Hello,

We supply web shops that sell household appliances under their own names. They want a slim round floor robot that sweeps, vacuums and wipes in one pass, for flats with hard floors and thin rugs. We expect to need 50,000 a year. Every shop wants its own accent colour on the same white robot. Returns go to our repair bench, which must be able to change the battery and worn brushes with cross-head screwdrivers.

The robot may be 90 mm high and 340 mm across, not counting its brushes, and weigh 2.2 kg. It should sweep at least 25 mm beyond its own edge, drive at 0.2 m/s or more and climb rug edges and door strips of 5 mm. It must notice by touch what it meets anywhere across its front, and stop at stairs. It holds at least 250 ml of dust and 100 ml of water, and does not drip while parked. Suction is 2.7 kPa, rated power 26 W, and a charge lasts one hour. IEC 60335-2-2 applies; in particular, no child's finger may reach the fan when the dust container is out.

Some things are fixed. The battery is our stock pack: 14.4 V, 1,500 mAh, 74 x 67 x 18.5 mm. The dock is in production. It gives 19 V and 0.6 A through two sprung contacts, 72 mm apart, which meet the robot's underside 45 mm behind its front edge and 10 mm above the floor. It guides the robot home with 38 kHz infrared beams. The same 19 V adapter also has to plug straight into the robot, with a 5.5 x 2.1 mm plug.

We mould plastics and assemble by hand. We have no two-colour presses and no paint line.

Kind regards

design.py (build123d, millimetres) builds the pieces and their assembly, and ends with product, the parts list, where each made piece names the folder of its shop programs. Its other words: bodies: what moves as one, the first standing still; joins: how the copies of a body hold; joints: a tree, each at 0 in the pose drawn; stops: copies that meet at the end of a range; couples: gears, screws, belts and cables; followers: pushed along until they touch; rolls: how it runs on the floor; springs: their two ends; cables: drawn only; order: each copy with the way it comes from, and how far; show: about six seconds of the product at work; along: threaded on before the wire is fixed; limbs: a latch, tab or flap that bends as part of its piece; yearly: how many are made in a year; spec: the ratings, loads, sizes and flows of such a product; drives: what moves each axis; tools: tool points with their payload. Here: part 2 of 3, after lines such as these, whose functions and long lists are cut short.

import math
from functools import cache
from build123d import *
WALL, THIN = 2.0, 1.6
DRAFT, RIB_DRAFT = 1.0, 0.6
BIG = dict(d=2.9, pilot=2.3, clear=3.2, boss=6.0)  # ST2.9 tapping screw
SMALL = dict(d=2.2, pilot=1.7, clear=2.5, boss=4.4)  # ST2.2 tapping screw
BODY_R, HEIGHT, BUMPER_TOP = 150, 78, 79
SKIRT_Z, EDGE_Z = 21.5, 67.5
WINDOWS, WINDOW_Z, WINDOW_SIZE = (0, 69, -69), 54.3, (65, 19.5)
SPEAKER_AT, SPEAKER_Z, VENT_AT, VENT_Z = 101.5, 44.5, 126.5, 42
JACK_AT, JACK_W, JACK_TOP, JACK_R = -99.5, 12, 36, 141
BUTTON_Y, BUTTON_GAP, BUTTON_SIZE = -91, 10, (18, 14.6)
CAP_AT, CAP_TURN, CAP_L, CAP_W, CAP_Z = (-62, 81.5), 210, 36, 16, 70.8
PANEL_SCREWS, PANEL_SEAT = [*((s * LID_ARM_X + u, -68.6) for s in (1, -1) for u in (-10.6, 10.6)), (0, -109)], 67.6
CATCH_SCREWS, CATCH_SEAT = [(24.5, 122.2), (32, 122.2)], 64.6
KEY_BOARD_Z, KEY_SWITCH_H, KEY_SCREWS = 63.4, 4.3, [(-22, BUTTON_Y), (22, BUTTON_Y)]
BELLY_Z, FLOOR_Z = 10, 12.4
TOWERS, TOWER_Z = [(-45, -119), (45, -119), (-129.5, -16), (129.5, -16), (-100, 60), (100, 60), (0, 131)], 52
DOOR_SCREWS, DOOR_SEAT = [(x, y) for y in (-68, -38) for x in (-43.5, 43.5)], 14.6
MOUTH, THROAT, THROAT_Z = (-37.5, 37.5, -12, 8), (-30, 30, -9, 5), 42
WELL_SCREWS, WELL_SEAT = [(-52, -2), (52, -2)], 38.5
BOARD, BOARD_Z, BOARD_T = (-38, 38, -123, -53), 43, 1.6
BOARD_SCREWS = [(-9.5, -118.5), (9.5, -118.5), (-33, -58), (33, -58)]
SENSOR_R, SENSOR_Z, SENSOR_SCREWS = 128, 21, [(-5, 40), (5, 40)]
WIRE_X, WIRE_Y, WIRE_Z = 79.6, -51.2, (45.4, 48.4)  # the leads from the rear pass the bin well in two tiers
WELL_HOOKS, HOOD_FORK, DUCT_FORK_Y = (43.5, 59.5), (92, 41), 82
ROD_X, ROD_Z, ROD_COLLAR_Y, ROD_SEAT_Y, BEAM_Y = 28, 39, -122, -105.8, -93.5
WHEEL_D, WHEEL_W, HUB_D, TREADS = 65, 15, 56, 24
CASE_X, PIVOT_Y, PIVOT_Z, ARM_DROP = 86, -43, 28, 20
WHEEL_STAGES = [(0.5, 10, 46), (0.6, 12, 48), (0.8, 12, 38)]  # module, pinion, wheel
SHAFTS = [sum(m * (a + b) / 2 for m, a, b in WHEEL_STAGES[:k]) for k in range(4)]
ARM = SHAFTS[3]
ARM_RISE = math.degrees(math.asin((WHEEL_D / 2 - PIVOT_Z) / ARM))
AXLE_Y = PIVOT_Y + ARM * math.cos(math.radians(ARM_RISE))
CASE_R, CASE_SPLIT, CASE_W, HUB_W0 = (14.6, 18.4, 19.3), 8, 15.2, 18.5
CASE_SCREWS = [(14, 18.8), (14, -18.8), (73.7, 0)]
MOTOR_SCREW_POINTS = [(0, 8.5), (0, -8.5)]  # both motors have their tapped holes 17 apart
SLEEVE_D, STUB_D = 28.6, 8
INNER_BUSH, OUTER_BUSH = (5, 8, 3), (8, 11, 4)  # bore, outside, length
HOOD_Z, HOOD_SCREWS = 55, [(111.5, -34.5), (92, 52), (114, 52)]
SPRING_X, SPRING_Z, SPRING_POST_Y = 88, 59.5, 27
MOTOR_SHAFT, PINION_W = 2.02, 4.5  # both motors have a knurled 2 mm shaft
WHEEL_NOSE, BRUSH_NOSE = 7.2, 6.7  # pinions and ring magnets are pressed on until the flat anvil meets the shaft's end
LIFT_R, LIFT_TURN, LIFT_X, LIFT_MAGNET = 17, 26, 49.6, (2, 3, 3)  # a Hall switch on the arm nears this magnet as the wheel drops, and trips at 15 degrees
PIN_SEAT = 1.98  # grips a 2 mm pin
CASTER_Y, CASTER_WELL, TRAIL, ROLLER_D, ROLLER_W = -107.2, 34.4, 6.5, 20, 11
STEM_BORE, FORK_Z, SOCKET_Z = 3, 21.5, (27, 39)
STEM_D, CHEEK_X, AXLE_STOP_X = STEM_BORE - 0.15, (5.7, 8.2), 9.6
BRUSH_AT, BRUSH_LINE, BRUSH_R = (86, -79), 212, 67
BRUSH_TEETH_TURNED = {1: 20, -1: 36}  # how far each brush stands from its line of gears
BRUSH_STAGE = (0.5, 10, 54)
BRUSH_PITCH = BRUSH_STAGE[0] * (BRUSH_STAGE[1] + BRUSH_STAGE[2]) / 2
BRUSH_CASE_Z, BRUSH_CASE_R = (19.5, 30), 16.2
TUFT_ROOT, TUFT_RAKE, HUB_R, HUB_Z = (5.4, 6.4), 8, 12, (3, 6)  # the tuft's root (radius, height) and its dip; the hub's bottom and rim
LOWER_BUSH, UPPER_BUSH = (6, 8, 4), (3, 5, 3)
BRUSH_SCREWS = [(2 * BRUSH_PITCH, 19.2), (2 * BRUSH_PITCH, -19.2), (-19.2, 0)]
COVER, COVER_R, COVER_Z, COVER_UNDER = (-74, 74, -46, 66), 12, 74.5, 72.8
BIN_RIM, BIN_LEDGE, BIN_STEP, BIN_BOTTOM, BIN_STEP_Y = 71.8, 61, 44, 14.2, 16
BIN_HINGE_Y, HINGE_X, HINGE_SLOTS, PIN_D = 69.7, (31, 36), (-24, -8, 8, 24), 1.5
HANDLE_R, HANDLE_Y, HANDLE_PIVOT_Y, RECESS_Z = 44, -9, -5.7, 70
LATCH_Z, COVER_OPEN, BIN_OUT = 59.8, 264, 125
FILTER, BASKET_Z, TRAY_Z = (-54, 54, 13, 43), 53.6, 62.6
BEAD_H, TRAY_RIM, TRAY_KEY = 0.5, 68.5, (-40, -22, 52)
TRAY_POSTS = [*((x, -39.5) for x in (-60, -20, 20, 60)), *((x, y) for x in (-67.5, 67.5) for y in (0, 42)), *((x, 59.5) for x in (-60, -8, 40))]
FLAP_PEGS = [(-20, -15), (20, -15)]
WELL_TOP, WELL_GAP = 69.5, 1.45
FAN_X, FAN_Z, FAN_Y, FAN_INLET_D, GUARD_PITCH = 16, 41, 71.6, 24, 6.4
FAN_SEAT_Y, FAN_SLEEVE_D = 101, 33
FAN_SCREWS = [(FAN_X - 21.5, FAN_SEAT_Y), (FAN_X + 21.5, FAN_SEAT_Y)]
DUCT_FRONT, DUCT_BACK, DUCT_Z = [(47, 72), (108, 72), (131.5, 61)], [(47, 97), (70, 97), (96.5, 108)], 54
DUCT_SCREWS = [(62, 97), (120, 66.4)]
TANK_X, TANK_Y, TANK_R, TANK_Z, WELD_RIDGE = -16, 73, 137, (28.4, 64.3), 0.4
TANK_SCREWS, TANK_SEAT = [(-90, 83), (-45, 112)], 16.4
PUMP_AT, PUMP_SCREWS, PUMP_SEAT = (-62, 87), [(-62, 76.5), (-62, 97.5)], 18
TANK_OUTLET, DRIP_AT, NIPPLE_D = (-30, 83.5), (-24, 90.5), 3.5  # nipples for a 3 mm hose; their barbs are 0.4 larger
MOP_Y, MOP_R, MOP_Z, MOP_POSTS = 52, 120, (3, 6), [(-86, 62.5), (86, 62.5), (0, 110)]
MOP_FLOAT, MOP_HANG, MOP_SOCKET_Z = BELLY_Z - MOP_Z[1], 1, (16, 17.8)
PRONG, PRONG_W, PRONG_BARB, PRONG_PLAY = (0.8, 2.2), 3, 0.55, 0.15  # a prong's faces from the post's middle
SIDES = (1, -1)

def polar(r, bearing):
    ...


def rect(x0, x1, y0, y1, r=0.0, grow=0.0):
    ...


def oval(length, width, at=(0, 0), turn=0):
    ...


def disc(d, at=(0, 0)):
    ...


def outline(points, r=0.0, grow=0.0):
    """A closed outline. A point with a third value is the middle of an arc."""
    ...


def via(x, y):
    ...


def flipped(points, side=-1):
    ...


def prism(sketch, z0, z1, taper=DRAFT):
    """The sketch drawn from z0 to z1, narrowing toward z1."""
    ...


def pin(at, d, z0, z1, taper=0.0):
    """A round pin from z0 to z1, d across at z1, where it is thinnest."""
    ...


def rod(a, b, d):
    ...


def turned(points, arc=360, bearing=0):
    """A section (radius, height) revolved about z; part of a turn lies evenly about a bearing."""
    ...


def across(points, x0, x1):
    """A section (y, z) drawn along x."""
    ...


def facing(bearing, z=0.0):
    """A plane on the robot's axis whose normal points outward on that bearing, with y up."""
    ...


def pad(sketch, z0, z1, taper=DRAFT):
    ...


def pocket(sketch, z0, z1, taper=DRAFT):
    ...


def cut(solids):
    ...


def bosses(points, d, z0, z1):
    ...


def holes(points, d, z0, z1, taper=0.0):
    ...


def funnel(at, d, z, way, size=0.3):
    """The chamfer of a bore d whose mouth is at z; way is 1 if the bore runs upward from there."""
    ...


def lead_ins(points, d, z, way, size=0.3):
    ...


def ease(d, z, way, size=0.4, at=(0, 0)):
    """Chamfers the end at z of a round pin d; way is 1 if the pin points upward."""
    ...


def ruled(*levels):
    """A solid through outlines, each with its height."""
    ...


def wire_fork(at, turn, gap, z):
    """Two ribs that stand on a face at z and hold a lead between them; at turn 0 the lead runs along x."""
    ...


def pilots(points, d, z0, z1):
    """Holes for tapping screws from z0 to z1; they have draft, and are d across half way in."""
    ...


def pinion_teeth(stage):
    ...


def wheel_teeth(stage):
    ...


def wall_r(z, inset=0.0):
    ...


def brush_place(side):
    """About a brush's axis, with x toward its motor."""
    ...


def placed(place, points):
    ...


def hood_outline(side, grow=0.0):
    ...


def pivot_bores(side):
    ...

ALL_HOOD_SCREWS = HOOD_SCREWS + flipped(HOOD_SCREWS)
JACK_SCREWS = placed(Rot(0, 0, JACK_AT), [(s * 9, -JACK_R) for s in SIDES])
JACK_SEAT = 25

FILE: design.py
def make_bump_rod():
    """Along y, with the collar's front face at y = 0; its flag breaks the beam, and is small enough to pass through the spring."""
    nose = -math.sqrt((wall_r(ROD_Z, WALL) - 2) ** 2 - ROD_X ** 2) - ROD_COLLAR_Y
    flag = BEAM_Y - 1.6 - ROD_COLLAR_Y
    with BuildPart() as p:
        add(Rot(-90, 0, 0) * turned([(0, nose - 2), via(1.414, nose - 1.414), (2, nose), (2, 0.5), (1.6, 0.5), (1.6, flag - 5.5), (0, flag - 5.5)]))
        add(Solid.make_box(5.8, 2, 7.6, Plane((-2.9, 0, -3.8))))
        add(Solid.make_box(1.2, 6.5, 3.5, Plane((-0.6, flag - 6.5, -1.75))))
    return p.part


# ================================================================ caster
def axle_keyhole(x0, x1):
    """The axle clicks in through a neck 1.6 wide, and pulls out with the roller for cleaning; the slit over it lets the rear jaw spring."""
    z = ROLLER_D / 2
    half = [(0.5, z + 6), (0.56, z), (0.8, z), (0.8, z - 1.2), (1.7, z - 3), (1.9, 0)]
    return Pos(0, TRAIL) * across(half + flipped(half[::-1]), x0, x1) + rod((x0, TRAIL, z), (x1, TRAIL, z), PIN_SEAT)


def between_axle_stops():
    """The room for the axle's length; it flares below, to lead the ends in."""
    x, z = CHEEK_X[1], ROLLER_D / 2
    half = [(x, z + 7), (x + 0.1, z - 1), (x + 0.9, z - 3), (x + 1, 0)]
    return Rot(0, 0, 90) * across(half + flipped(half[::-1]), 0, 2 * TRAIL)


def make_caster_fork():
    """The cheeks run forward as 29 degree skids, which lift the roller onto a sill. A small ring on the hub takes the thrust."""
    axle = ROLLER_D / 2
    with BuildPart() as p:
        pad(disc(CASTER_WELL - 2.4), FORK_Z, FORK_Z + WALL, 0)
        bosses([(0, 0)], STEM_BORE + 4.4, FORK_Z + 1, SOCKET_Z[0] - 0.5)
        bosses([(0, 0)], STEM_BORE + 2, FORK_Z + 1, SOCKET_Z[0])
        cheek = across([(-13.4, FORK_Z), (-13.2, axle + 0.6), (1.5, 2.5), (TRAIL - 1, 2.5), (TRAIL + 2.6, axle - 3), (TRAIL + 3, FORK_Z)], -10, 10)
        add([cheek & prism(rect(s * CHEEK_X[0], s * CHEEK_X[1], -15, 15), FORK_Z, 0, RIB_DRAFT) for s in SIDES])
        # A rib outside each front jaw covers half of the axle's end, and keeps it from walking out
        add([prism(rect(s * (CHEEK_X[1] - 1), s * AXLE_STOP_X, TRAIL - 2.4, TRAIL), FORK_Z, axle - 2.4, RIB_DRAFT) for s in SIDES])
        holes([(0, 0)], STEM_D - 0.08, FORK_Z, SOCKET_Z[0])
        lead_ins([(0, 0)], STEM_D - 0.08, FORK_Z, 1)
        cut(axle_keyhole(-10, 10) & between_axle_stops())
    return p.part


def make_caster_roller():
    r, w = ROLLER_D / 2, ROLLER_W / 2
    half = [(r - 1.5, w), (r - 3, w), (r - 3.2, 1), (2.9, 1), (2.8, w), (1.1, w)]
    with BuildPart() as p:
        add(turned([via(r, 0), *half, *[(x, -z) for x, z in half[::-1]]]))
    return p.part


STEM_HEAD, STEM_GROOVE, STEM_TOP = (5.5, 1.2), (SOCKET_Z[1] + 0.4, SOCKET_Z[1] + 1.05), SOCKET_Z[1] + 2.5
CLIP_D = 2.3  # the groove for a DIN 6799 clip


def stem_section(groove=True):
    r, (head, high), (g0, g1) = STEM_D / 2, STEM_HEAD, STEM_GROOVE
    return [(0, FORK_Z - high), (head / 2 - 0.3, FORK_Z - high), (head / 2, FORK_Z - high + 0.3), (head / 2, FORK_Z), (r, FORK_Z),
            *[(r, g0), (CLIP_D / 2, g0), (CLIP_D / 2, g1), (r, g1)] * groove, (r, STEM_TOP - 0.4), (r - 0.4, STEM_TOP), (0, STEM_TOP)]


def make_caster_stem():
    with BuildPart() as p:
        add(turned(stem_section()))
    return p.part


# ================================================================ wheel modules
def arm_place(side):
    """About the motor's face, with x toward the axle and z outward."""
    rise = math.radians(ARM_RISE)
    return Plane((side * CASE_X, PIVOT_Y, PIVOT_Z), (0, math.cos(rise), math.sin(rise)), (side, 0, 0)).location


def case_outline(grow=0.0):
    """A taut line round the motor, the second wheel and the output wheel."""
    circles = [(x, r + grow) for x, r in zip((0, SHAFTS[2], ARM), CASE_R)]
    on = lambda c, a: (c[0] + c[1] * math.cos(a), c[1] * math.sin(a))
    a, b = (math.acos((p[1] - q[1]) / (q[0] - p[0])) for p, q in zip(circles, circles[1:]))
    top = [on(circles[0], a), on(circles[1], a), via(*on(circles[1], (a + b) / 2)), on(circles[1], b), on(circles[2], b)]
    return outline([*top, via(*on(circles[2], 0)), *[(q[0], -q[1], *q[2:]) for q in top[::-1]], via(*on(circles[0], math.pi))])


def ears(points, d):
    """Screw ears that reach back toward the x axis, or along it."""
    return [oval(d + 3, d, (x, y - math.copysign(1.5, y)), 90) if y else oval(d + 3, d, (x - math.copysign(1.5, x), y)) for x, y in points]


def case_ears():
    return ears(CASE_SCREWS, 5.2)


PINS = [(x, 0) for x in SHAFTS[1:3]]
LUG_H, LUG_W = SPRING_Z - PIVOT_Z, 9


@cache
def make_left_gear_case():
    """Carries the motor; its sleeve is the inner pivot, and its lug takes the spring."""
    with BuildPart() as p:
        pad(case_outline(), 0, CASE_SPLIT, RIB_DRAFT)
        add([prism(ear, 0, CASE_SPLIT, RIB_DRAFT) for ear in case_ears()])
        add(Rot(0, 0, -ARM_RISE) * prism(rect(-LUG_W / 2, LUG_W / 2, 10, LUG_H + 3.5, 2), 0, 3.4))
        pocket(case_outline(-1.8), CASE_SPLIT, 1.8, RIB_DRAFT)
        add(turned([(12.35, 0), (CASE_R[0] - 0.05, 0), (CASE_R[0] - 0.08, -1.7), (SLEEVE_D / 2, -1.7), (SLEEVE_D / 2 - 0.06, -6.5), (12.45, -6.5)]))
        for at, top in zip([*PINS, (ARM, 0)], (3.2, 2.7, 2.8)):
            bosses([at], 5.4 if at in PINS else 11.4, 1, top)
        bosses([(ARM, 0)], 11.4, 0, -1.2)
        holes([(ARM, 0)], INNER_BUSH[1] - 0.08, -0.2, 3)
        holes([(ARM, 0)], INNER_BUSH[0] + 0.6, -2, 0)
        bosses(MOTOR_SCREW_POINTS, 6.4, 1, 2)
        holes(PINS, PIN_SEAT, 3.2, 1)
        holes([(0, 0)], 6.6, 0, 2)
        for at, d, z, way in ((PINS[0], PIN_SEAT, 3.2, -1), (PINS[1], PIN_SEAT, 2.7, -1), ((ARM, 0), INNER_BUSH[1] - 0.08, 2.8, -1), ((0, 0), 6.6, 0, 1)):
            lead_ins([at], d, z, way)
        holes(MOTOR_SCREW_POINTS, 3.2, 0, 2)
        cut(pilots(CASE_SCREWS, SMALL["pilot"], CASE_SPLIT, 0))
        holes(placed(Rot(0, 0, -ARM_RISE), [(LUG_W / 2 - 2.6, LUG_H)]), 2, 0, 4)
    return p.part


@cache
def make_right_gear_case():
    with BuildPart() as p:
        add(make_left_gear_case())
        mirror(about=Plane.XZ, mode=Mode.REPLACE)
    return p.part


@cache
def make_gear_cover():
    """Its lip enters the case; its stub is the outer pivot."""
    with BuildPart() as p:
        pad(case_outline(), CASE_W, CASE_SPLIT, RIB_DRAFT)
        add(ruled((case_outline(-1.9), CASE_SPLIT), (case_outline(-1.92), CASE_SPLIT - 0.6), (case_outline(-2.3), CASE_SPLIT - 1.2)))
        add([prism(ear, CASE_W, CASE_SPLIT, RIB_DRAFT) for ear in case_ears()])
        pocket(case_outline(-2.9), CASE_SPLIT - 1.2, CASE_W - 1.8, RIB_DRAFT)
        bosses(PINS, 5.4, CASE_W - 1, 12.9)
        bosses(PINS, 5.4, CASE_W, CASE_W + 1.2)
        bosses([(ARM, 0)], 14.4, CASE_W - 1, 12.9)
        bosses([(ARM, 0)], 14.4, CASE_W, HUB_W0 - 0.6)
        bosses([(0, 0)], 11, CASE_W, CASE_W + 2)
        bosses([(0, 0)], STUB_D - 0.1, CASE_W, CASE_W + 6)
        holes([(0, 0)], 4.4, CASE_W + 6, CASE_W, DRAFT)
        holes([(ARM, 0)], OUTER_BUSH[1] - 0.1, 12, 12.9 + OUTER_BUSH[2], RIB_DRAFT)  # the bush goes in from inside, against a shoulder
        holes([(ARM, 0)], OUTER_BUSH[0] + 0.8, 12, HUB_W0)
        holes(PINS, 2.04, 12, CASE_W - 0.1)
        lead_ins([(ARM, 0)], OUTER_BUSH[1], 12.9, 1, 0.4)
        lead_ins(PINS, 2.04, 12.9, 1, 0.5)
        holes(CASE_SCREWS, SMALL["clear"], CASE_SPLIT - 1.2, CASE_W, RIB_DRAFT)
    return p.part


def make_motor_pinion():
    with BuildPart() as p:
        pad(pinion_teeth(WHEEL_STAGES[0]), 0, PINION_W, 0)
        holes([(0, 0)], 2, 0, PINION_W)
        lead_ins([(0, 0)], 2, PINION_W, -1)
    return p.part


def cluster(wheel, wheel_z, pinion, pinion_z):
    """A wheel and a pinion in one, turning on a 2 mm pin."""
    with BuildPart() as p:
        pad(wheel_teeth(wheel), *wheel_z, 0)
        pad(pinion_teeth(pinion), *pinion_z, 0)
        low, high = min(*wheel_z, *pinion_z), max(*wheel_z, *pinion_z)
        holes([(0, 0)], 2.15, low, high)
        cut([funnel((0, 0), 2.15, low, 1), funnel((0, 0), 2.15, high, -1)])
    return p.part


@cache
def make_first_gear():
    return cluster(WHEEL_STAGES[0], (3.4, 6.4), WHEEL_STAGES[1], (6.4, 12.7))


@cache
def make_second_gear():
    return cluster(WHEEL_STAGES[1], (9, 12.6), WHEEL_STAGES[2], (2.9, 9))


def two_flats(d, across_flats):
    with BuildSketch() as s:
        Circle(d / 2)
        Rectangle(d + 1, across_flats, mode=Mode.INTERSECT)
    return s.sketch


HUB_SEAT = 9


@cache
def make_output_gear():
    with BuildPart() as p:
        pad(wheel_teeth(WHEEL_STAGES[2]), 3, 8.4, 0)
        cut([turned([(4.6, z0), (11.8, z0), (11.7, z1), (4.7, z1)]) for z0, z1 in ((3, 4.6), (8.4, 6.8))])
        bosses([(0, 0)], INNER_BUSH[0] - 0.2, 3, -1.2)
        bosses([(0, 0)], 9, 8, 12.7)
        bosses([(0, 0)], OUTER_BUSH[0] - 0.24, 12, HUB_W0)
        pad(two_flats(7.7, 6), HUB_W0, HUB_W0 + HUB_SEAT, RIB_DRAFT)
        ease(INNER_BUSH[0] - 0.2, -1.2, -1)
        ease(7.5, HUB_W0 + HUB_SEAT, 1, 0.6)
        cut(pilots([(0, 0)], BIG["pilot"], HUB_W0 + HUB_SEAT, 13.6) + pilots([(0, 0)], BIG["pilot"], -1.2, 12.4))
    return p.part


def hub_rim():
    return [(HUB_D / 2 - 0.15, 0), (HUB_D / 2, WHEEL_W / 2), (HUB_D / 2 - 0.15, WHEEL_W)]


@cache
def make_wheel_hub():
    middle, r = WHEEL_W / 2, HUB_D / 2
    with BuildPart() as p:
        add(turned([*hub_rim(), (r - 1.9, WHEEL_W), (r - 2.1, middle + 1), (6.1, middle + 1), (6, HUB_SEAT + 1.8), (0, HUB_SEAT + 1.8), (0, 0), (6, 0), (6.1, middle - 1), (r - 2.1, middle - 1), (r - 1.9, 0)]))
        add([Rot(0, 0, 60 * k) * prism(rect(5.5, r - 1, -0.7, 0.7), middle, z) for k in range(6) for z in (1, HUB_SEAT + 1.5)])
        pocket(two_flats(7.85, 6.1), 0, HUB_SEAT, RIB_DRAFT)
        cut(ruled((two_flats(8.85, 7.1), 0), (two_flats(7.65, 5.9), 0.6)))
        holes([(0, 0)], BIG["clear"], 0, WHEEL_W)
    return p.part


@cache
def make_tyre():
    """Two staggered rows of tread blocks."""
    r, middle = WHEEL_D / 2, WHEEL_W / 2
    with BuildPart() as p:
        add(turned([*hub_rim(), (r - 1, WHEEL_W), (r - 0.12, WHEEL_W - 1), (r, middle), (r - 0.12, 1), (r - 1, 0)]))
        groove = rect(r - 1.6, r + 2, -1.4, 1.4)
        cut([Rot(0, 0, (k + shift) * 360 / TREADS) * prism(groove, z0, z1) for k in range(TREADS) for shift, z0, z1 in ((0, 0, middle - 0.8), (0.5, WHEEL_W, middle + 0.8))])
    return p.part


def lug_slot():
    """The lug meets the slot's rear end when the arm has dropped all the way."""
    drop = math.radians(ARM_DROP)
    end = PIVOT_Y + (HOOD_Z - PIVOT_Z) * math.tan(drop) + LUG_W / 2 / math.cos(drop)
    return rect(CASE_X - 0.7, CASE_X + 4.1, PIVOT_Y - LUG_W / 2 - 1.5, end)


def spring_eye():
    return prism(rect(SPRING_X - 1.4, SPRING_X + 1.4, SPRING_POST_Y - 0.4, SPRING_POST_Y + 2.8), HOOD_Z - 2, SPRING_Z - 1.2)


def hood_body(inset, z0):
    """A low box over the gears and an arch over the wheel."""
    plan = prism(hood_outline(1, 1.8 - inset), z0, HEIGHT, RIB_DRAFT)
    arch = rod((100, AXLE_Y, WHEEL_D / 2), (130, AXLE_Y, WHEEL_D / 2), WHEEL_D + 7 - 2 * inset) & prism(rect(100.2 + inset, 135, -50, 60), PIVOT_Z, HEIGHT, RIB_DRAFT)
    return plan & (prism(rect(70, 135, -70, 60), z0, HOOD_Z - inset, 0) + arch)


@cache
def make_left_wheel_hood():
    with BuildPart() as p:
        add(hood_body(0, PIVOT_Z))
        add([prism(oval(12, 7.6, (x, y + (2 if y < 0 else -2)), 90), PIVOT_Z, PIVOT_Z + WALL, 0) for x, y in HOOD_SCREWS])
        cut(hood_body(1.8, PIVOT_Z - 1))
        pad(rect(CASE_X, CASE_X + 14, AXLE_Y - 0.9, AXLE_Y + 0.9), HOOD_Z - 1, WHEEL_D / 2 + CASE_R[2], 0)  # upper stop
        pad(rect(SPRING_X - 3.8, SPRING_X + 3.8, SPRING_POST_Y, SPRING_POST_Y + 2.4), HOOD_Z - 1, SPRING_Z + 1.2)  # bridge for the spring's hook
        cut(spring_eye())
        pad(rect(SPRING_X - 5.2, SPRING_X - 3.7, -55, SPRING_POST_Y - 3), HOOD_Z - 1, 65, RIB_DRAFT)  # keeps the wires off lug and spring
        wire_fork(HOOD_FORK, 0, 2.6, HOOD_Z)
        pocket(lug_slot(), HOOD_Z - 3, HOOD_Z, 0)
        cut(pivot_bores(1))
        holes(HOOD_SCREWS, BIG["clear"], PIVOT_Z, PIVOT_Z + WALL)
    return p.part


@cache
def make_right_wheel_hood():
    with BuildPart() as p:
        add(make_left_wheel_hood())
        mirror(about=Plane.YZ, mode=Mode.REPLACE)
    return p.part


ARM_SPRING = dict(wire=0.7, outer=6.4, active_coils=50, free_length=45.5, fitted_length=round(SPRING_POST_Y - PIVOT_Y - LUG_W / 2, 1), ends="hooks")
BUMP_SPRING = dict(wire=0.35, outer=4.8, active_coils=12, free_length=21, fitted_length=round(ROD_SEAT_Y - ROD_COLLAR_Y - 2, 1), ends="closed")
MOP_SPRING = dict(wire=0.4, outer=6.4, active_coils=6, free_length=13, fitted_length=MOP_SOCKET_Z[0] - MOP_Z[1], ends="closed")


def coil(wire, outer, fitted_length, **_):
    with BuildPart() as p:
        pad(disc(outer), 0, fitted_length, 0)
        holes([(0, 0)], outer - 2 * wire, 0, fitted_length)
    return p.part


def make_arm_spring():
    return coil(**ARM_SPRING)


def make_bump_spring():
    return coil(**BUMP_SPRING)


def make_mop_spring():
    return coil(**MOP_SPRING)


# ================================================================ side brushes
def brush_case_outline(grow=0.0):
    return oval(2 * (BRUSH_PITCH + BRUSH_CASE_R + grow), 2 * (BRUSH_CASE_R + grow), (BRUSH_PITCH, 0))


def brush_ears():
    return ears(BRUSH_SCREWS, 6)


@cache
def make_brush_case():
    z0, z1 = BRUSH_CASE_Z
    with BuildPart() as p:
        pad(brush_case_outline(), z1, z0)
        add([prism(ear, z1, z1 - WALL, 0) for ear in brush_ears()])
        pocket(brush_case_outline(-1.5), z1, z0 + 1.5)
        bosses([(0, 0)], 10.8, z0, BELLY_Z + 0.2)
        bosses([(0, 0)], 9, z0 + 1, z0 + 1.9)
        bosses([(BRUSH_PITCH, 0)], 3.9, z0, z0 - 2.5)
        holes([(0, 0)], 6.6, z0 + 2, BELLY_Z + 3, RIB_DRAFT)
        holes([(0, 0)], LOWER_BUSH[1] - 0.06, BELLY_Z, BELLY_Z + 0.2 + LOWER_BUSH[2])
        holes([(BRUSH_PITCH, 0)], PIN_SEAT, z0 + 2, z0 - 1)
        lead_ins([(0, 0)], LOWER_BUSH[1] - 0.06, BELLY_Z + 0.2, 1)
        lead_ins([(BRUSH_PITCH, 0)], PIN_SEAT, z0 + 1.5, -1)
        holes(BRUSH_SCREWS, SMALL["clear"], z1 - WALL, z1)
    return p.part


@cache
def make_brush_cover():
    z, motor = BRUSH_CASE_Z[1], 2 * BRUSH_PITCH
    with BuildPart() as p:
        add([prism(s, z, z + THIN, 0) for s in (brush_case_outline(), *brush_ears())])
        bosses([(0, 0)], 8, z + 1, z + 4.4)
        bosses([(BRUSH_PITCH, 0)], 5, z + 1, z - 1.1)
        holes([(0, 0)], UPPER_BUSH[1] - 0.04, z, z + UPPER_BUSH[2])
        holes([(BRUSH_PITCH, 0)], 2.04, z - 2, z + 0.7)
        holes([(motor, 0)], 6.6, z, z + THIN)
        cut([funnel((0, 0), UPPER_BUSH[1] - 0.04, z, 1), funnel((BRUSH_PITCH, 0), 2.04, z - 1.1, 1, 0.5), funnel((motor, 0), 6.6, z + THIN, -1)])
        holes([(motor, y) for _, y in MOTOR_SCREW_POINTS], 2.7, z, z + THIN)
        holes(BRUSH_SCREWS, SMALL["clear"], z, z + THIN)
    return p.part


@cache
def make_brush_idler():
    return cluster(BRUSH_STAGE, (25.7, 28.7), BRUSH_STAGE, (21.2, 25.7))


def hexagon(across_flats):
    with BuildSketch() as s:
        RegularPolygon(across_flats / 2, 6, major_radius=False)
    return s.sketch


HUB_SOCKET_Z, HUB_SCREW_Z = (6.2, 9), 4.9


@cache
def make_brush_gear():
    with BuildPart() as p:
        pad(wheel_teeth(BRUSH_STAGE), 21.6, 24.8, 0)
        bosses([(0, 0)], UPPER_BUSH[0] - 0.16, 24, BRUSH_CASE_Z[1] + 2.7)
        bosses([(0, 0)], UPPER_BUSH[0] + 1, 24, BRUSH_CASE_Z[1] - 0.3)
        bosses([(0, 0)], LOWER_BUSH[0] - 0.26, 22, HUB_SOCKET_Z[1])
        pad(hexagon(4.8), HUB_SOCKET_Z[1], HUB_SOCKET_Z[0], RIB_DRAFT)
        ease(UPPER_BUSH[0] - 0.16, BRUSH_CASE_Z[1] + 2.7, 1)
        ease(5.5, HUB_SOCKET_Z[0], -1)
        cut(pilots([(0, 0)], SMALL["pilot"], HUB_SOCKET_Z[0], 23.4))
    return p.part


def raked(a, b, d, side=1):
    """A rod on the tuft's axis, from a to b beyond its root."""
    (r, z), dip = TUFT_ROOT, math.radians(TUFT_RAKE)
    return rod(*((side * (r + u * math.cos(dip)), 0, z - u * math.sin(dip)) for u in (a, b)), d)


TUFT_SEAT, TUFT_STEP = 7, 8.6

def tuft_seat(side, r0, r1, d):
    """The stretch of a tuft's seat between two radii."""
    return raked(-1, TUFT_SEAT + 1, d, side) & prism(rect(side * r0, side * r1, -4, 4), 0, 10, 0)


@cache
def make_brush_hub():
    """Its underside is a dish that rides over the edges of rugs. Each tuft lies in a cradle at its root and under a bridge at the rim."""
    (low, rim), top = HUB_Z, HUB_SOCKET_Z[1]
    with BuildPart() as p:
        add(turned([(0, low), (TUFT_STEP, low), (HUB_R - 0.02, rim - 0.8), (HUB_R, rim), (HUB_R - 0.1, top - 0.3), (4.3, top - 0.3), (4.2, top), (0, top)]))
        hollow = turned([(4.4, top), (4.5, low + 1.5), (TUFT_STEP - 0.4, low + 1.5), (HUB_R - 1.5, rim), (HUB_R - 1.4, top)])
        cut(hollow - prism(rect(-HUB_R, HUB_R, -2.9, 2.9), low, top + 1))
        for s in SIDES:
            root = TUFT_ROOT[0] - 0.3
            cut(tuft_seat(s, root, HUB_R + 1, 3.2))
            pocket(rect(s * root, s * TUFT_STEP, -1.65, 1.65), rim + 0.2, top, 0)
            pocket(rect(s * TUFT_STEP, s * (HUB_R + 1), -1.65, 1.65), low - 1, rim - 0.3, 0)
        pocket(hexagon(4.95), top, HUB_SOCKET_Z[0], RIB_DRAFT)
        cut(ruled((hexagon(5.55), top), (hexagon(4.75), top - 0.4)))
        holes([(0, 0)], 4.8, low, HUB_SCREW_Z, DRAFT)
        holes([(0, 0)], SMALL["clear"], 2, top)
    return p.part


def make_tuft():
    fan, locks = [(13, -1.4), (34, -2.9)], 7
    for k in range(locks):
        y, tip = (k - (locks - 1) / 2) * 2.15, BRUSH_R - (k * 3 % 4) * 0.5
        fan += [(tip, y - 0.85), (tip, y + 0.85)] + [(44 + 5 * (k % 2), (y + 1.07) * (0.55 + 0.09 * (k % 2)))] * (k < locks - 1)
    with BuildPart() as p:
        pad(outline(fan + [(34, 2.9), (13, 1.4)]), 0, 9, 0)
        add(Rot(0, 0, -90) * across([(13, 6.5), via(40, 4), (BRUSH_R + 1, 3.2), (BRUSH_R + 1, 0), (BRUSH_R - 15, 0), via(32, 1.5), (13, 4.1)], -10, 10), mode=Mode.INTERSECT)
        add(raked(0, TUFT_SEAT + 2.5, 3.1))
    return p.part


def ring(outer, inner, thick):
    with BuildPart() as p:
        pad(disc(outer), 0, thick, 0)
        holes([(0, 0)], inner, 0, thick)
    return p.part


def make_hair_seal():
    return ring(16, 5.3, 1)


# ================================================================ bin and its well
def bin_outline(inset):
    """The bin's rim, which lies 1.7 inside its cover, drawn in by inset."""
    return rect(*COVER, COVER_R, -1.7 - inset)


def step(y, z):
    """The room under the raised front floor, where the battery, chimney and wheel motors lie."""
    return across([(-60, 0), (y + 1.2, 0), (y, z), (-60, z)], -90, 90)


def fan_bore(y0, y1, d=FAN_INLET_D):
    return rod((FAN_X, y0, FAN_Z), (FAN_X, y1, FAN_Z), d)


def fan_guard():
    """Three bars across the fan's inlet keep fingers from the impeller while the bin is out"""
    return [Pos(FAN_X + k * GUARD_PITCH, 0) * prism(rect(-THIN / 2, THIN / 2, 55, 80), BIN_BOTTOM, WELL_TOP, 0) for k in (-1, 0, 1)]


def hinge_way():
    return prism(rect(-HINGE_X[1] - 1.5, HINGE_X[1] + 1.5, 60, 75), WELL_TOP, 65)


WELL_STEP = BIN_STEP - 0.4


def well_room(grow):
    return prism(rect(*COVER, COVER_R, WELL_GAP + grow), WELL_TOP, BIN_BOTTOM - grow) - step(BIN_STEP_Y - 1.5 - grow, WELL_STEP - grow)


def hook_column(x, z):
    """The room that a wire hook on the well's front takes, from the rim down to z."""
    return prism(rect(x - 2.7, x + 2.7, WIRE_Y - 3.5, COVER[2] - WELL_GAP - 0.6), WELL_TOP, z, RIB_DRAFT)


@cache
def make_bin_well():
    with BuildPart() as p:
        add(well_room(1.8))
        bosses(WELL_SCREWS, 10, WELL_STEP - 1, WELL_SEAT)
        # Four hooks keep the leads against the wall, below the lid's pockets.
        hook = [(-40, 30), (-60, 30), (-60, 50.8), (WIRE_Y - 1.8, 50.8), (WIRE_Y - 1.65, WELL_STEP), (WIRE_Y + 1.6, WELL_STEP), (WIRE_Y + 1.9, WELL_TOP), (-40, WELL_TOP)]
        add([across(hook, -70, 70) & hook_column(s * x, WELL_STEP - 1.8) for s in SIDES for x in WELL_HOOKS])
        cut(well_room(0))
        holes(WELL_SCREWS, 6.6, WELL_STEP, WELL_SEAT + 1.8, DRAFT)
        holes(WELL_SCREWS, BIG["clear"], WELL_SEAT, WELL_STEP)
        pocket(rect(*THROAT, 4, 4.6), WELL_STEP - 2, WELL_STEP, 0)
        cut([*(fan_bore(60, 75) - fan_guard()).solids(), hinge_way()])
        # Four ribs centre the bin; the ramps of the front two push it back onto the fan's seal.
        foot = WELL_STEP - 1
        rib = across([(-1.8, foot), (5.45, foot), (5.32, 50), (2.8, 57), (-1.8, 57)], -2, 2) & prism(rect(-0.8, 0.8, -5, 10), foot, 60, RIB_DRAFT)
        add([place * rib for s in SIDES for place in (Pos(s * 40, COVER[2]), Pos(s * COVER[1], -15) * Rot(0, 0, s * 90))])
    return p.part


CHANNEL = (FAN_X - 18, FAN_X + 18, 49.5)  # the clean-air channel: left, right, front


def bin_body(inset):
    upper = prism(bin_outline(inset), BIN_RIM, BIN_LEDGE - THIN + inset)
    return upper + (prism(bin_outline(3.6 + inset), BIN_LEDGE, BIN_BOTTOM + inset) - step(BIN_STEP_Y + inset, BIN_STEP + inset))


def hinge_pin_hole(x0, x1, d):
    return rod(*((x, BIN_HINGE_Y, BIN_RIM) for x in sorted((x0, x1))), d)


def lug_funnel(side):
    return Pos(0, BIN_HINGE_Y, BIN_RIM) * Rot(0, side * 90, 0) * funnel((0, 0), PIN_D, HINGE_X[1], -1, 0.5)


@cache
def make_bin():
    x0, x1, y0 = CHANNEL
    front = COVER[2] + 1.7
    with BuildPart() as p:
        add(bin_body(0))
        add(Pos(FAN_X, 0, FAN_Z) * Rot(-90, 0, 0) * pin((0, 0), FAN_INLET_D + 4, 58, 65, DRAFT) & well_room(-2.6))  # spout
        for s in SIDES:  # hinge lugs
            y, z = BIN_HINGE_Y, BIN_RIM
            add(across([(63, 65.6), (y, 68.6), (y + 2.3, z - 0.6), (y + 2.3, z), via(y, z + 2.3), (y - 2.3, z), (63, z)], s * (HINGE_X[0] + 1), s * HINGE_X[1])
                & prism(rect(s * (HINGE_X[0] + 1.1), s * (HINGE_X[1] - 0.1), 55, 80), z + 3, 60, RIB_DRAFT))
        add(across([(front + 1, LATCH_Z), (front, LATCH_Z), (front - 1.25, LATCH_Z + 0.2), (front - 1.25, LATCH_Z + 0.5), (front + 0.3, LATCH_Z + 2.8), (front + 1, LATCH_Z + 2.8)], -4.5, 4.5))  # barb
        cut(bin_body(THIN) - prism(rect(x0, x1, y0, 70, 2, THIN + 0.3), BIN_BOTTOM, BIN_LEDGE, RIB_DRAFT))
        add(prism(rect(x0, x1, y0, 70, 2), BIN_LEDGE, BIN_BOTTOM + THIN, RIB_DRAFT) & bin_body(THIN), mode=Mode.SUBTRACT)
        bosses(FLAP_PEGS, 2.6, BIN_STEP + 1, BIN_STEP + THIN + 2.6)
        pocket(rect(*THROAT, 4), BIN_STEP, BIN_STEP + THIN, 0)
        cut(ruled((bin_outline(0.8), BIN_RIM), (bin_outline(THIN + 0.1), BIN_RIM - 1.5)))  # leads the tray in, and leaves a narrow land for the cover's seal
        cut([fan_bore(56, 70), hinge_pin_hole(-40, 40, PIN_D - 0.015), *[lug_funnel(s) for s in SIDES]])
    return p.part


def half_round(r):
    return outline([(-r, HANDLE_Y), (r, HANDLE_Y), via(0, HANDLE_Y + r)])


def handle_pin_hole(side, x0, x1, d):
    return rod((side * x0, HANDLE_PIVOT_Y, BIN_RIM), (side * x1, HANDLE_PIVOT_Y, BIN_RIM), d)


def knuckle_slots(top):
    """Slots from above and from below make the hinge pin's bore between them."""
    y, z, r, way = BIN_HINGE_Y, BIN_RIM, PIN_D / 2 + 0.08, 1 if top else -1
    ends = [-HINGE_X[0] - 1, *(x + s * 3.8 for x in HINGE_SLOTS for s in (-1, 1)), HINGE_X[0] + 1]
    spans = list(zip(ends, ends[1:]))[top::2]
    return [across([(y - r, z + way * 4), (y - r, z), via(y, z - way * r), (y + r, z), (y + r, z + way * 4)], a, b) for a, b in spans]


COVER_PARTING, LATCH_W = 73.3, 20


def latch_window(y0=-50):
    return Solid.make_box(10, COVER[2] + 2.5 - y0, 3, Plane((-5, y0, LATCH_Z)))


@cache
def make_bin_cover():
    front = COVER[2]
    with BuildPart() as p:
        pad(rect(*COVER, COVER_R), COVER_PARTING, COVER_Z, 0)
        fillet(p.edges().group_by(Axis.Z)[-1], 1)
        pad(rect(*COVER, COVER_R), COVER_PARTING, 69, RIB_DRAFT)
        pocket(rect(*COVER, COVER_R, -1.4), 69, COVER_UNDER, RIB_DRAFT)
        pocket(rect(-80, 80, 48, COVER[3] + 0.3), 68, BIN_RIM - 0.9, 0)  # the skirt clears the bin's rim as it swings
        pad(rect(-HINGE_X[0], HINGE_X[0], 65.4, BIN_HINGE_Y + 2.2), COVER_PARTING, BIN_RIM - 2, RIB_DRAFT)
        cut(knuckle_slots(True) + knuckle_slots(False))
        cut([prism(rect(s * (HINGE_X[0] + 0.6), s * (HINGE_X[1] + 0.5), 60, 70), 68, COVER_UNDER) for s in SIDES])
        # The latch is a tongue of the skirt, with a window for the bin's barb.
        pocket(rect(-LATCH_W / 2 - 1.5, LATCH_W / 2 + 1.5, front - 1, front + 3), 68, COVER_UNDER)
        add(across([(front, COVER_PARTING), (front + 0.15, LATCH_Z - 2), (front + 1.15, LATCH_Z - 2), (front + 1.35, COVER_PARTING)], -LATCH_W, LATCH_W)
            & prism(rect(-LATCH_W / 2, LATCH_W / 2, front - 5, front + 5), COVER_PARTING, 55))
        cut(latch_window())
        # Two ribs hold the filter's frame down against the air.
        add([prism(rect(x - 0.75, x + 0.75, FILTER[2] + 3, FILTER[3] - 3), COVER_UNDER, BASKET_Z + 11, RIB_DRAFT) for x in (FILTER[0] + 0.8, FILTER[1] - 0.8)])
        # Recess for the handle, with seats for its pins.
        pad(outline([(-HANDLE_R - 0.3, HANDLE_Y), (HANDLE_R + 0.3, HANDLE_Y), via(0, HANDLE_Y + HANDLE_R + 0.3)], grow=THIN), COVER_UNDER, RECESS_Z - THIN)
        add([prism(rect(s * HANDLE_R, s * (HANDLE_R + 5), HANDLE_PIVOT_Y - 2, HANDLE_PIVOT_Y + 2), COVER_UNDER, BIN_RIM - 2) for s in SIDES])
        pocket(half_round(HANDLE_R + 0.3), COVER_Z, RECESS_Z)
        cut([handle_pin_hole(s, HANDLE_R - 1, 80, PIN_D - 0.015) for s in SIDES])
    return p.part


@cache
def make_bin_handle():
    top, y = COVER_Z - 0.2, HANDLE_PIVOT_Y
    grip = lambda grow: rect(-35, 35, -40, 19, 17, grow)
    with BuildPart() as p:
        pad(half_round(HANDLE_R - 0.1), top, RECESS_Z)
        pocket(grip(0.1), RECESS_Z, top)
        cut(across([(-15, 60), (y - 0.6, 60), (y - 0.6, RECESS_Z), (y - 1.7, RECESS_Z + 1.1), (y - 1.9, top), (-15, top)], -50, 50))
        with BuildSketch(mode=Mode.PRIVATE) as hollow:
            add(half_round(HANDLE_R - 1.7))
            add([grip(THIN), rect(-50, 50, -20, y + 2)], mode=Mode.SUBTRACT)
        pocket(hollow.sketch, RECESS_Z, top - THIN, 0)
        cut(across([(18.5, 69), (18.5, top - 0.2), (21.2, top - THIN), (21.2, 69)], -17, 17))  # the grip is undercut for a fingertip
        cut([handle_pin_hole(s, HANDLE_R - 7, HANDLE_R, PIN_D + 0.15) for s in SIDES])
    return p.part


def channel_mouth():
    return rect(CHANNEL[0] + 0.8, CHANNEL[1] - 0.8, CHANNEL[2] + 0.8, 58.8, 2)


def dust_opening(inset, round_channel):
    with BuildSketch() as s:
        add(bin_outline(inset))
        add(rect(*CHANNEL, 70, 2, round_channel), mode=Mode.SUBTRACT)
    return s.sketch


@cache
def make_filter_tray():
    """Parts the dust room from the clean air. The cover bears on the posts of its stiff rim, and presses a narrow bead 0.4 into the seal."""
    x0, x1, y0, y1 = FILTER
    with BuildPart() as p:
        pad(bin_outline(2.1), TRAY_Z, TRAY_RIM)
        pocket(bin_outline(3.5), TRAY_RIM, TRAY_Z + 1.5)
        pad(bin_outline(3.3), TRAY_Z, TRAY_Z - BEAD_H, 0)
        for opening in (dust_opening(4.1, 1.3), rect(*CHANNEL, 59.7, 2, 0.5)):
            pocket(opening, TRAY_Z - BEAD_H, TRAY_Z, 0)
        pad(rect(*FILTER, 1, 1.5), TRAY_Z, BASKET_Z)
        bosses(TRAY_POSTS, 2.8, TRAY_Z + 1, COVER_UNDER)
        # Put in the wrong way round, this blade stands on the bin's raised floor, and the cover stays open.
        pad(rect(*TRAY_KEY[:2], TRAY_KEY[2] - 0.85, TRAY_KEY[2] + 0.85), TRAY_Z, BIN_STEP - 4, RIB_DRAFT)
        pocket(rect(*FILTER, 1, -0.1), TRAY_Z + 1.5, BASKET_Z + 1.5)
        cut([prism(rect(x - 7.5, x + 7.5, y0 + 2, y1 - 2, 1), BASKET_Z, BASKET_Z + 1.5, 0) for x in ((k - 2.5) * 17.6 for k in range(6))])
        pocket(channel_mouth(), TRAY_Z, TRAY_Z + 1.5, 0)
    return p.part


def flat(face, thick, *openings):
    """A piece that is cut from sheet."""
    with BuildPart() as p:
        pad(face, 0, thick, 0)
        for opening in openings:
            pocket(opening, 0, thick, 0)
    return p.part


def make_mesh():
    return flat(rect(*FILTER, 1, -0.5), 0.5)


# The bin's seals are soft open-cell polyurethane foam.
def make_cover_seal():
    return flat(bin_outline(-0.1), 1.5, bin_outline(3.1))


def make_tray_seal():
    return flat(bin_outline(2.1), 1.5, dust_opening(5.3, 2.5), channel_mouth())


def make_inlet_seal():
    return flat(rect(*THROAT, 4, 3.6), 3, rect(*THROAT, 4))


def make_fan_seal():
    return ring(FAN_INLET_D + 10, FAN_INLET_D - 1, 4)


def make_inlet_flap():
    return flat(rect(THROAT[0] - 2, THROAT[1] + 2, -19.8, THROAT[3] + 2, 2), 0.5, *[disc(2.9, at) for at in FLAP_PEGS])


# ================================================================ fan mount, duct and water
def make_fan_sleeve():
    with BuildPart() as p:
        add(turned([(13.7, -4), (FAN_SLEEVE_D / 2, -4), (FAN_SLEEVE_D / 2, 4), (13.7, 4)]))
    return p.part


def make_fan_clamp():
    """About the fan's axis, which is y; z is up."""
    r, ear = FAN_SLEEVE_D / 2, FAN_SCREWS[1][0] - FAN_X
    x = math.sqrt((r + 1.8) ** 2 - WALL ** 2)
    with BuildPart() as p:
        add(Rot(0, 0, 90) * across([(-ear - 4, 0), (-r, 0), via(0, r), (r, 0), (ear + 4, 0), (ear + 4, WALL), (x, WALL), via(0, r + 1.8), (-x, WALL), (-ear - 4, WALL)], -5, 5))
        add(prism(rect(-ear - 4, ear + 4, -4, 4, 2), 0, r + 2, RIB_DRAFT), mode=Mode.INTERSECT)
        holes([(s * ear, 0) for s in SIDES], BIG["clear"], 0, WALL)
    return p.part


@cache
def make_duct_cover():
    (x, y0), (_, y1) = DUCT_FRONT[0], DUCT_BACK[0]
    edge = [(u, v - 1.2) for u, v in DUCT_FRONT] + [via(*polar(144.8, VENT_AT))] + [(u, v + 1.2) for u, v in DUCT_BACK[::-1]]
    with BuildPart() as p:
        pad(outline(edge), DUCT_Z, DUCT_Z + THIN, 0)
        add([prism(disc(8, at), DUCT_Z, DUCT_Z + THIN, 0) for at in DUCT_SCREWS])
        pad(rect(x + 0.2, x + 2, y0 + 1.3, y1 - 1.3), DUCT_Z, FAN_Z - 7.7, RIB_DRAFT)  # closes the duct above the fan's outlet
        wire_fork((WIRE_X, DUCT_FORK_Y), 90, 3.2, DUCT_Z + THIN)
        holes(DUCT_SCREWS, BIG["clear"], DUCT_Z, DUCT_Z + THIN)
    return p.part


def tank_outline(grow=0.0):
    x, y, r = TANK_X + grow, TANK_Y - grow, TANK_R + grow
    return outline([(x, y), (x, math.sqrt(r * r - x * x)), via(*polar(r, -150)), (-math.sqrt(r * r - y * y), y)], 5 + grow)


def nipple(length):
    """A hose nipple with a cone and a barb, from z = 0 upward."""
    r = NIPPLE_D / 2
    return turned([(0, 0), (r, 0), (r, length - 3), (r + 0.2, length - 2.6), (r - 0.45, length), (0, length)])


@cache
def make_tank():
    """The ridge on its rim directs the ultrasound; it is drawn before it melts and lets the lid down. The pump hangs under the floor."""
    z0, z1 = TANK_Z
    with BuildPart() as p:
        pad(tank_outline(), z1, z0, RIB_DRAFT)
        add(ruled((tank_outline(-0.4), z1), (tank_outline(-0.68), z1 + WELD_RIDGE)))
        bosses(TANK_SCREWS, BIG["boss"], z0, TANK_SEAT)
        bosses(PUMP_SCREWS, SMALL["boss"], z0, PUMP_SEAT + THIN)
        add(Pos(*TANK_OUTLET, z0) * Rot(180, 0, 0) * nipple(5.8))
        pocket(tank_outline(-THIN), z1, z0 + THIN, RIB_DRAFT)
        cut(ruled((tank_outline(-1.2), z1), (tank_outline(-0.92), z1 + WELD_RIDGE)))
        cut(pilots(TANK_SCREWS, BIG["pilot"], TANK_SEAT, z0) + pilots(PUMP_SCREWS, SMALL["pilot"], PUMP_SEAT + THIN, z0 - 0.5))
        holes([TANK_OUTLET], 1.2, z0 - 6, z0 + THIN)
    return p.part


TANK_LID_Z, NECK_D = TANK_Z[1] + WELD_RIDGE, 12.6


@cache
def make_tank_lid():
    z = TANK_LID_Z
    with BuildPart() as p:
        pad(tank_outline(-THIN - 0.1), z, z - 1.9, 0)
        pocket(tank_outline(-THIN - 1.2), z - 1.9, z, 0)
        pad(tank_outline(), z, z + THIN, 0)
        bosses([CAP_AT], NECK_D, z + 1, CAP_Z - 0.1)
        holes([CAP_AT], 9.3, CAP_Z, z, RIB_DRAFT)
        ease(NECK_D, CAP_Z - 0.1, 1, 0.6, CAP_AT)
    return p.part


def make_filler_seal():
    """Closed-cell foam between tank and deck: what is spilt in the recess runs into the tank."""
    return ring(18, NECK_D + 0.1, 4)


def mop_outline(grow=0.0):
    y, r = MOP_Y - grow, MOP_R + grow
    x = math.sqrt(r * r - y * y)
    return outline([(-x, y), (x, y), via(0, r)], 8 + grow)


BARB_Z = MOP_SOCKET_Z[1] + MOP_HANG - PRONG_PLAY * 0.7  # the barb's back is a 55 degree ramp
PRONG_TOP = BARB_Z + 2.6


def prong(side):
    (inner, outer), tip = PRONG, PRONG[1] + PRONG_BARB
    section = [(inner, MOP_Z[1]), (outer, MOP_Z[1]), (outer, BARB_Z), (tip, BARB_Z + PRONG_BARB * 0.7), (tip, BARB_Z + 0.7), (outer - 0.6, PRONG_TOP), (inner, PRONG_TOP)]
    return Rot(0, 0, -90) * across(flipped(section, side), -2, 2) & prism(rect(-5, 5, -PRONG_W / 2, PRONG_W / 2), MOP_Z[1], PRONG_TOP, RIB_DRAFT)


@cache
def make_mop_plate():
    """It clicks into the belly by three split posts, floats on them, and pulls off at about 15 N. Its edge is a ramp all round.
    Water drips into its trough and through three holes onto the cloth."""
    y, (z0, z1) = DRIP_AT[1], MOP_Z
    with BuildPart() as p:
        add(ruled((mop_outline(-4.2), z0), (mop_outline(-0.02), z1 - 0.6), (mop_outline(), z1)))
        pocket(mop_outline(-4.4), z1, z0 + THIN, 0)
        pad(oval(110, 9, (0, y)), z0 + 1, z1, 0)
        pocket(oval(107, 6, (0, y)), z1, z0 + THIN, 0)
        bosses(MOP_POSTS, 7, z0 + 1, z1)
        add([Pos(*at) * prong(s) for at in MOP_POSTS for s in SIDES])
        holes([(x, y) for x in (-45, 0, 45)], 1.5, z0, z1)
    return p.part


def make_mop_cloth():
    return flat(mop_outline(-3), MOP_Z[0])


# ================================================================ circuit boards
def make_main_board():
    return flat(rect(*BOARD, 3), BOARD_T, *[disc(3.2, at) for at in BOARD_SCREWS])


KEY_BOARD, SENSOR_BOARD, SMALL_BOARD_T = (-26, 26, BUTTON_Y - 8, BUTTON_Y + 8), (-10.5, 10.5, 23, 66), 1.0
ENCODER_HALF, MOTOR_TABS = [(-18, 11), (8, 11), (8, 4.5), (LIFT_R + 3.5, 4.5)], [(0, -9), (0, 9)]


def make_button_board():
    return flat(rect(*KEY_BOARD, 2), BOARD_T, *[disc(2.4, at) for at in KEY_SCREWS])


def make_sensor_board():
    return flat(rect(*SENSOR_BOARD, 1), BOARD_T, *[disc(2.4, at) for at in SENSOR_SCREWS])


def make_encoder_board():
    return flat(outline(ENCODER_HALF + [(x, -y) for x, y in ENCODER_HALF[::-1]], 2), SMALL_BOARD_T, disc(4), *[disc(1.4, at) for at in MOTOR_TABS])


# ================================================================ bought parts
@cache
def make_screw(d, length, tapping=True):
    """A pan-head screw with a cross recess."""
    head, high = {2.2: (4.2, 1.83), 2.5: (5, 2.1), 2.9: (5.5, 2.4), 3: (5.6, 2.4)}[d]
    tip = [(0.3, -length), (d / 2, 0.8 * d - length)] if tapping else [(d / 2 - 0.3, -length), (d / 2, 0.3 - length)]
    with BuildPart() as p:
        add(turned([(0, -length), *tip, (d / 2, 0), (head / 2, 0), (head / 2, high * 0.55), (head * 0.32, high), (0, high)]))
        cut([Rot(0, 0, turn) * prism(rect(-d / 2, d / 2, -d / 9, d / 9), high, high * 0.45, 0) for turn in (0, 90)])
    return p.part


def make_dowel(d, length):
    with BuildPart() as p:
        add(turned([(0, 0), (d * 0.4, 0), (d / 2, d / 10), (d / 2, length - d / 10), (d * 0.4, length), (0, length)]))
    return p.part


def make_bush(bore, outside, length):
    with BuildPart() as p:
        add(ring(outside, bore, length))
        chamfer(p.edges().filter_by(GeomType.CIRCLE), 0.2)
    return p.part


def make_clip():
    with BuildPart() as p:
        add(ring(6, CLIP_D, 0.6))
        pocket(rect(0, 4, -0.97, 0.97), 0, 0.6, 0)
    return p.part


WHEEL_MOTOR, BRUSH_MOTOR = (24.4, 31), (32, 19.5)


def motor_can(d, length, screw, tabs):
    """z = 0 is the mounting face; the armature turns inside."""
    with BuildPart() as p:
        add(turned([(0, 1.5), (3.2, 1.5), (3.2, 0), (d / 2 - 0.5, 0), (d / 2, -0.5), (d / 2, -length), (0, -length)]))
        cut(turned([(0, -3.5), (d / 2 - 3.5, -3.5), (d / 2 - 3.5, 2 - length), (0, 2 - length)]))
        holes([(0, 0)], 2.1, 2, -length)
        holes(MOTOR_SCREW_POINTS, screw, 0, -3.6)
        add([pin(at, 1.3, -length, -length - tabs) for at in MOTOR_TABS])
    return p.part


def armature(d, length, nose, tail):
    with BuildPart() as p:
        add(pin((0, 0), MOTOR_SHAFT, nose, -length - tail))
        add(pin((0, 0), d - 8, -3.7, 2.2 - length))
    return p.part


def make_wheel_motor():
    return motor_can(*WHEEL_MOTOR, 3, 2)


def make_wheel_rotor():
    return armature(*WHEEL_MOTOR, WHEEL_NOSE, 6)


def make_brush_motor():
    return motor_can(*BRUSH_MOTOR, 2.5, 1.5)


def make_brush_rotor():
    return armature(*BRUSH_MOTOR, BRUSH_NOSE, 0)


def make_encoder_magnet():
    return ring(13, 2, 2.4)


def make_lift_magnet():
    t, w, h = LIFT_MAGNET
    return flat(rect(-t / 2, t / 2, -w / 2, w / 2), h)


FAN_PLACE = Plane((FAN_X, FAN_Y, FAN_Z), (1, 0, 0), (0, 1, 0)).location  # z backward from the inlet, y down


def make_fan_housing():
    with BuildPart() as p:
        add(turned([(0, 0), (14.5, 0), (14.5, 3), (26, 3), (26, 23), (14, 23), (14, 37), (0, 37)]))
        pad(rect(0, 34, 8, 26), 3, 23, 0)
        cut(turned([(0, 0), (11.5, 0), (11.5, 4.5), (24.5, 4.5), (24.5, 21.5), (1.6, 21.5), (1.6, 34), (0, 34)]))
        pocket(rect(0, 34, 9.5, 24.5), 4.5, 21.5, 0)
    return p.part


def make_fan_impeller():
    with BuildPart() as p:
        add(turned([(0, 10), (3, 10), (7, 17.5), (20.5, 17.5), (20.5, 19), (3, 19), (3, 21.3), (1.5, 21.3), (1.5, 33.8), (0, 33.8)]))
        blade = outline([(9, 0), via(15, -3.4), (17.6, -10), (16.8, -10.3), via(14.3, -4), (8.8, -0.9)])
        add([Rot(0, 0, 40 * k) * prism(blade, 5.5, 18, 0) for k in range(9)])
    return p.part


BATTERY_Z = BELLY_Z + 2.5


def make_battery():
    """Four 18650 cells side by side in a sleeve, with the protection board at one end."""
    with BuildPart() as p:
        add(Rot(90, 0, 0) * prism(oval(74, 18.5, (0, 9.25)), -33.5, 33.5, 0))
    return p.part


def make_filter():
    """Pleats in a frame."""
    x0, x1, y0, y1 = FILTER
    with BuildPart() as p:
        pad(rect(*FILTER, 1), 0, 9, 0)
        cut([Rot(0, 0, 90) * across([(x - 1.5, z), (x + 1.5, z), (x, 9 - z + (1.2 if z else -1.2))], y0 + 1.5, y1 - 1.5)
             for k in range(26) for x, z in (((k - 12.5) * 4 - 1, 9), ((k - 12.5) * 4 + 1, 0))])
    return p.part


def make_speaker():
    with BuildPart() as p:
        add(turned([(0, 0), (8, 0), (8, 2.2), (14, 2.4), (14, 6), (12.5, 6), (4, 4), (0, 4.8)]))
    return p.part


def make_dc_socket():
    """For a 5.5 x 2.1 plug; it faces -y, and z = 0 is under its ears."""
    z0, z1, r = SKIRT_Z - JACK_SEAT, JACK_TOP - JACK_SEAT, BODY_R - 0.7 - JACK_R
    with BuildPart() as p:
        pad(rect(-JACK_W / 2, JACK_W / 2, -r, 5), z0, z1, 0)
        pad(oval(23.6, 5.6), 0, THIN, 0)
        holes([(s * 9, 0) for s in SIDES], SMALL["clear"], 0, THIN)
        cut(rod((0, -r, 5.5), (0, 2, 5.5), 6.3))
        add(rod((0, 1.5 - r, 5.5), (0, 2, 5.5), 2))
    return p.part


def make_interrupter():
    """It hangs from z = 0."""
    with BuildPart() as p:
        pad(rect(-4.2, 4.2, -2, 2), 0, -6.5, 0)
        pocket(rect(-1.5, 1.5, -2, 2), -1.4, -6.5, 0)
    return p.part


PUMP_PORTS = [(TANK_OUTLET[1], 16.5), (DRIP_AT[1], 23)]  # inlet, outlet: y, z
PUMP_FACE = PUMP_AT[0] + 16


def make_pump():
    x, y = PUMP_AT
    with BuildPart() as p:
        add(Solid.make_box(16, 14, 14, Plane((x, y - 7, FLOOR_Z + 0.3))))
        add(rod((x - 16, y, FLOOR_Z + 7.3), (x, y, FLOOR_Z + 7.3), 12))
        pad(oval(26.6, 5.6, PUMP_AT, 90), PUMP_SEAT, PUMP_SEAT + THIN, 0)
        holes(PUMP_SCREWS, SMALL["clear"], PUMP_SEAT, PUMP_SEAT + THIN)
        add([Pos(PUMP_FACE, *port) * Rot(0, 90, 0) * nipple(5) for port in PUMP_PORTS])
        cut([rod((PUMP_FACE - 8, *port), (PUMP_FACE + 5, *port), 1.6) for port in PUMP_PORTS])
        cut(rod((PUMP_FACE - 7, *PUMP_PORTS[0]), (PUMP_FACE - 7, *PUMP_PORTS[1]), 3))
    return p.part


def hose(port, x, end_z):
    """Silicone hose 5 x 3, from a port of the pump round one bend."""
    (y, z), start = port, PUMP_FACE + 0.5
    with BuildPart() as p:
        with BuildLine() as path:
            FilletPolyline((start, y, z), (x, y, z), (x, y, end_z), radius=6)
        with BuildSketch(Plane((start, y, z), z_dir=(1, 0, 0))):
            Circle(2.5)
            Circle(1.5, mode=Mode.SUBTRACT)
        sweep(path=path.wire())
    return p.part


def make_suction_hose():
    return hose(PUMP_PORTS[0], TANK_OUTLET[0], TANK_Z[0] - 0.3)


def make_drip_hose():
    return hose(PUMP_PORTS[1], DRIP_AT[0], BELLY_Z + 0.3)


def make_hook_tape():
    return flat(rect(-30, 30, -8, 8, 2), 0.5)


# ================================================================ where the copies stand
HERE, UP = Location(), Rot(180, 0, 0)  # UP turns a screw to point upward
ARMS, BRUSHES = [arm_place(s) for s in SIDES], [brush_place(s) for s in SIDES]
BRUSH_HUBS = [brush_place(s) * Rot(0, 0, BRUSH_TEETH_TURNED[s] * 360 / BRUSH_STAGE[2]) for s in SIDES]
BRUSH_MOTORS = [place * Pos(2 * BRUSH_PITCH, 0, BRUSH_CASE_Z[1] + THIN) * UP for place in BRUSHES]
SENSORS = [facing(bearing) * Pos(0, 0, SENSOR_R) for bearing in WINDOWS]
ENCODERS = [arm * Pos(0, 0, -WHEEL_MOTOR[1] - 0.3) * UP for arm in ARMS]
CASTER = Pos(0, CASTER_Y)
ALONG_X, ALONG_Y = Rot(0, 90, 0), Rot(-90, 0, 0)
SPEAKER = facing(SPEAKER_AT, SPEAKER_Z) * Pos(0, 0, 137.15)
WELL_BACK = COVER[3] + WELL_GAP - (WELL_TOP - FAN_Z) * math.tan(math.radians(DRAFT))
FAN_SEALS = [Pos(FAN_X, WELL_BACK, FAN_Z) * Rot(-90 - DRAFT, 0, 0) * Pos(0, 0, z) for z in (-4, 1.8)]


def down(points, z, place=HERE):
    return [place * Pos(*at, z) for at in points]


def up(points, z, place=HERE):
    return [place * Pos(*at, z) * UP for at in points]


BIG_SCREWS = {
    "shell": up(TOWERS, TOWER_Z - 2.4), "hood": down(ALL_HOOD_SCREWS, PIVOT_Z + WALL), "well": down(WELL_SCREWS, WELL_SEAT + 1.8),
    "mouth": up(WELL_SCREWS, BELLY_Z - 2.2), "fan": down(FAN_SCREWS, FAN_Z + WALL), "duct": down(DUCT_SCREWS, DUCT_Z + THIN),
    "board": down(BOARD_SCREWS, BOARD_Z + BOARD_T), "tank": up(TANK_SCREWS, TANK_SEAT - WALL), "door": up(DOOR_SCREWS, DOOR_SEAT - THIN),
    **{f"wheel {k}": down([(ARM, 0)], HUB_W0 + HUB_SEAT + 1.8, arm) for k, arm in enumerate(ARMS, 1)}}
SHORT_SCREWS = {
    "panel": up(PANEL_SCREWS, PANEL_SEAT - THIN), "catch": up(CATCH_SCREWS, CATCH_SEAT - THIN), "keys": up(KEY_SCREWS, KEY_BOARD_Z), "pump": up(PUMP_SCREWS, PUMP_SEAT),
    "socket": down(JACK_SCREWS, JACK_SEAT + THIN), **{f"sensor {k}": up(SENSOR_SCREWS, -BOARD_T, place) for k, place in enumerate(SENSORS, 1)},
    **{f"brush {k}": up([(0, 0)], HUB_SCREW_Z, place) for k, place in enumerate(BRUSHES, 1)}}
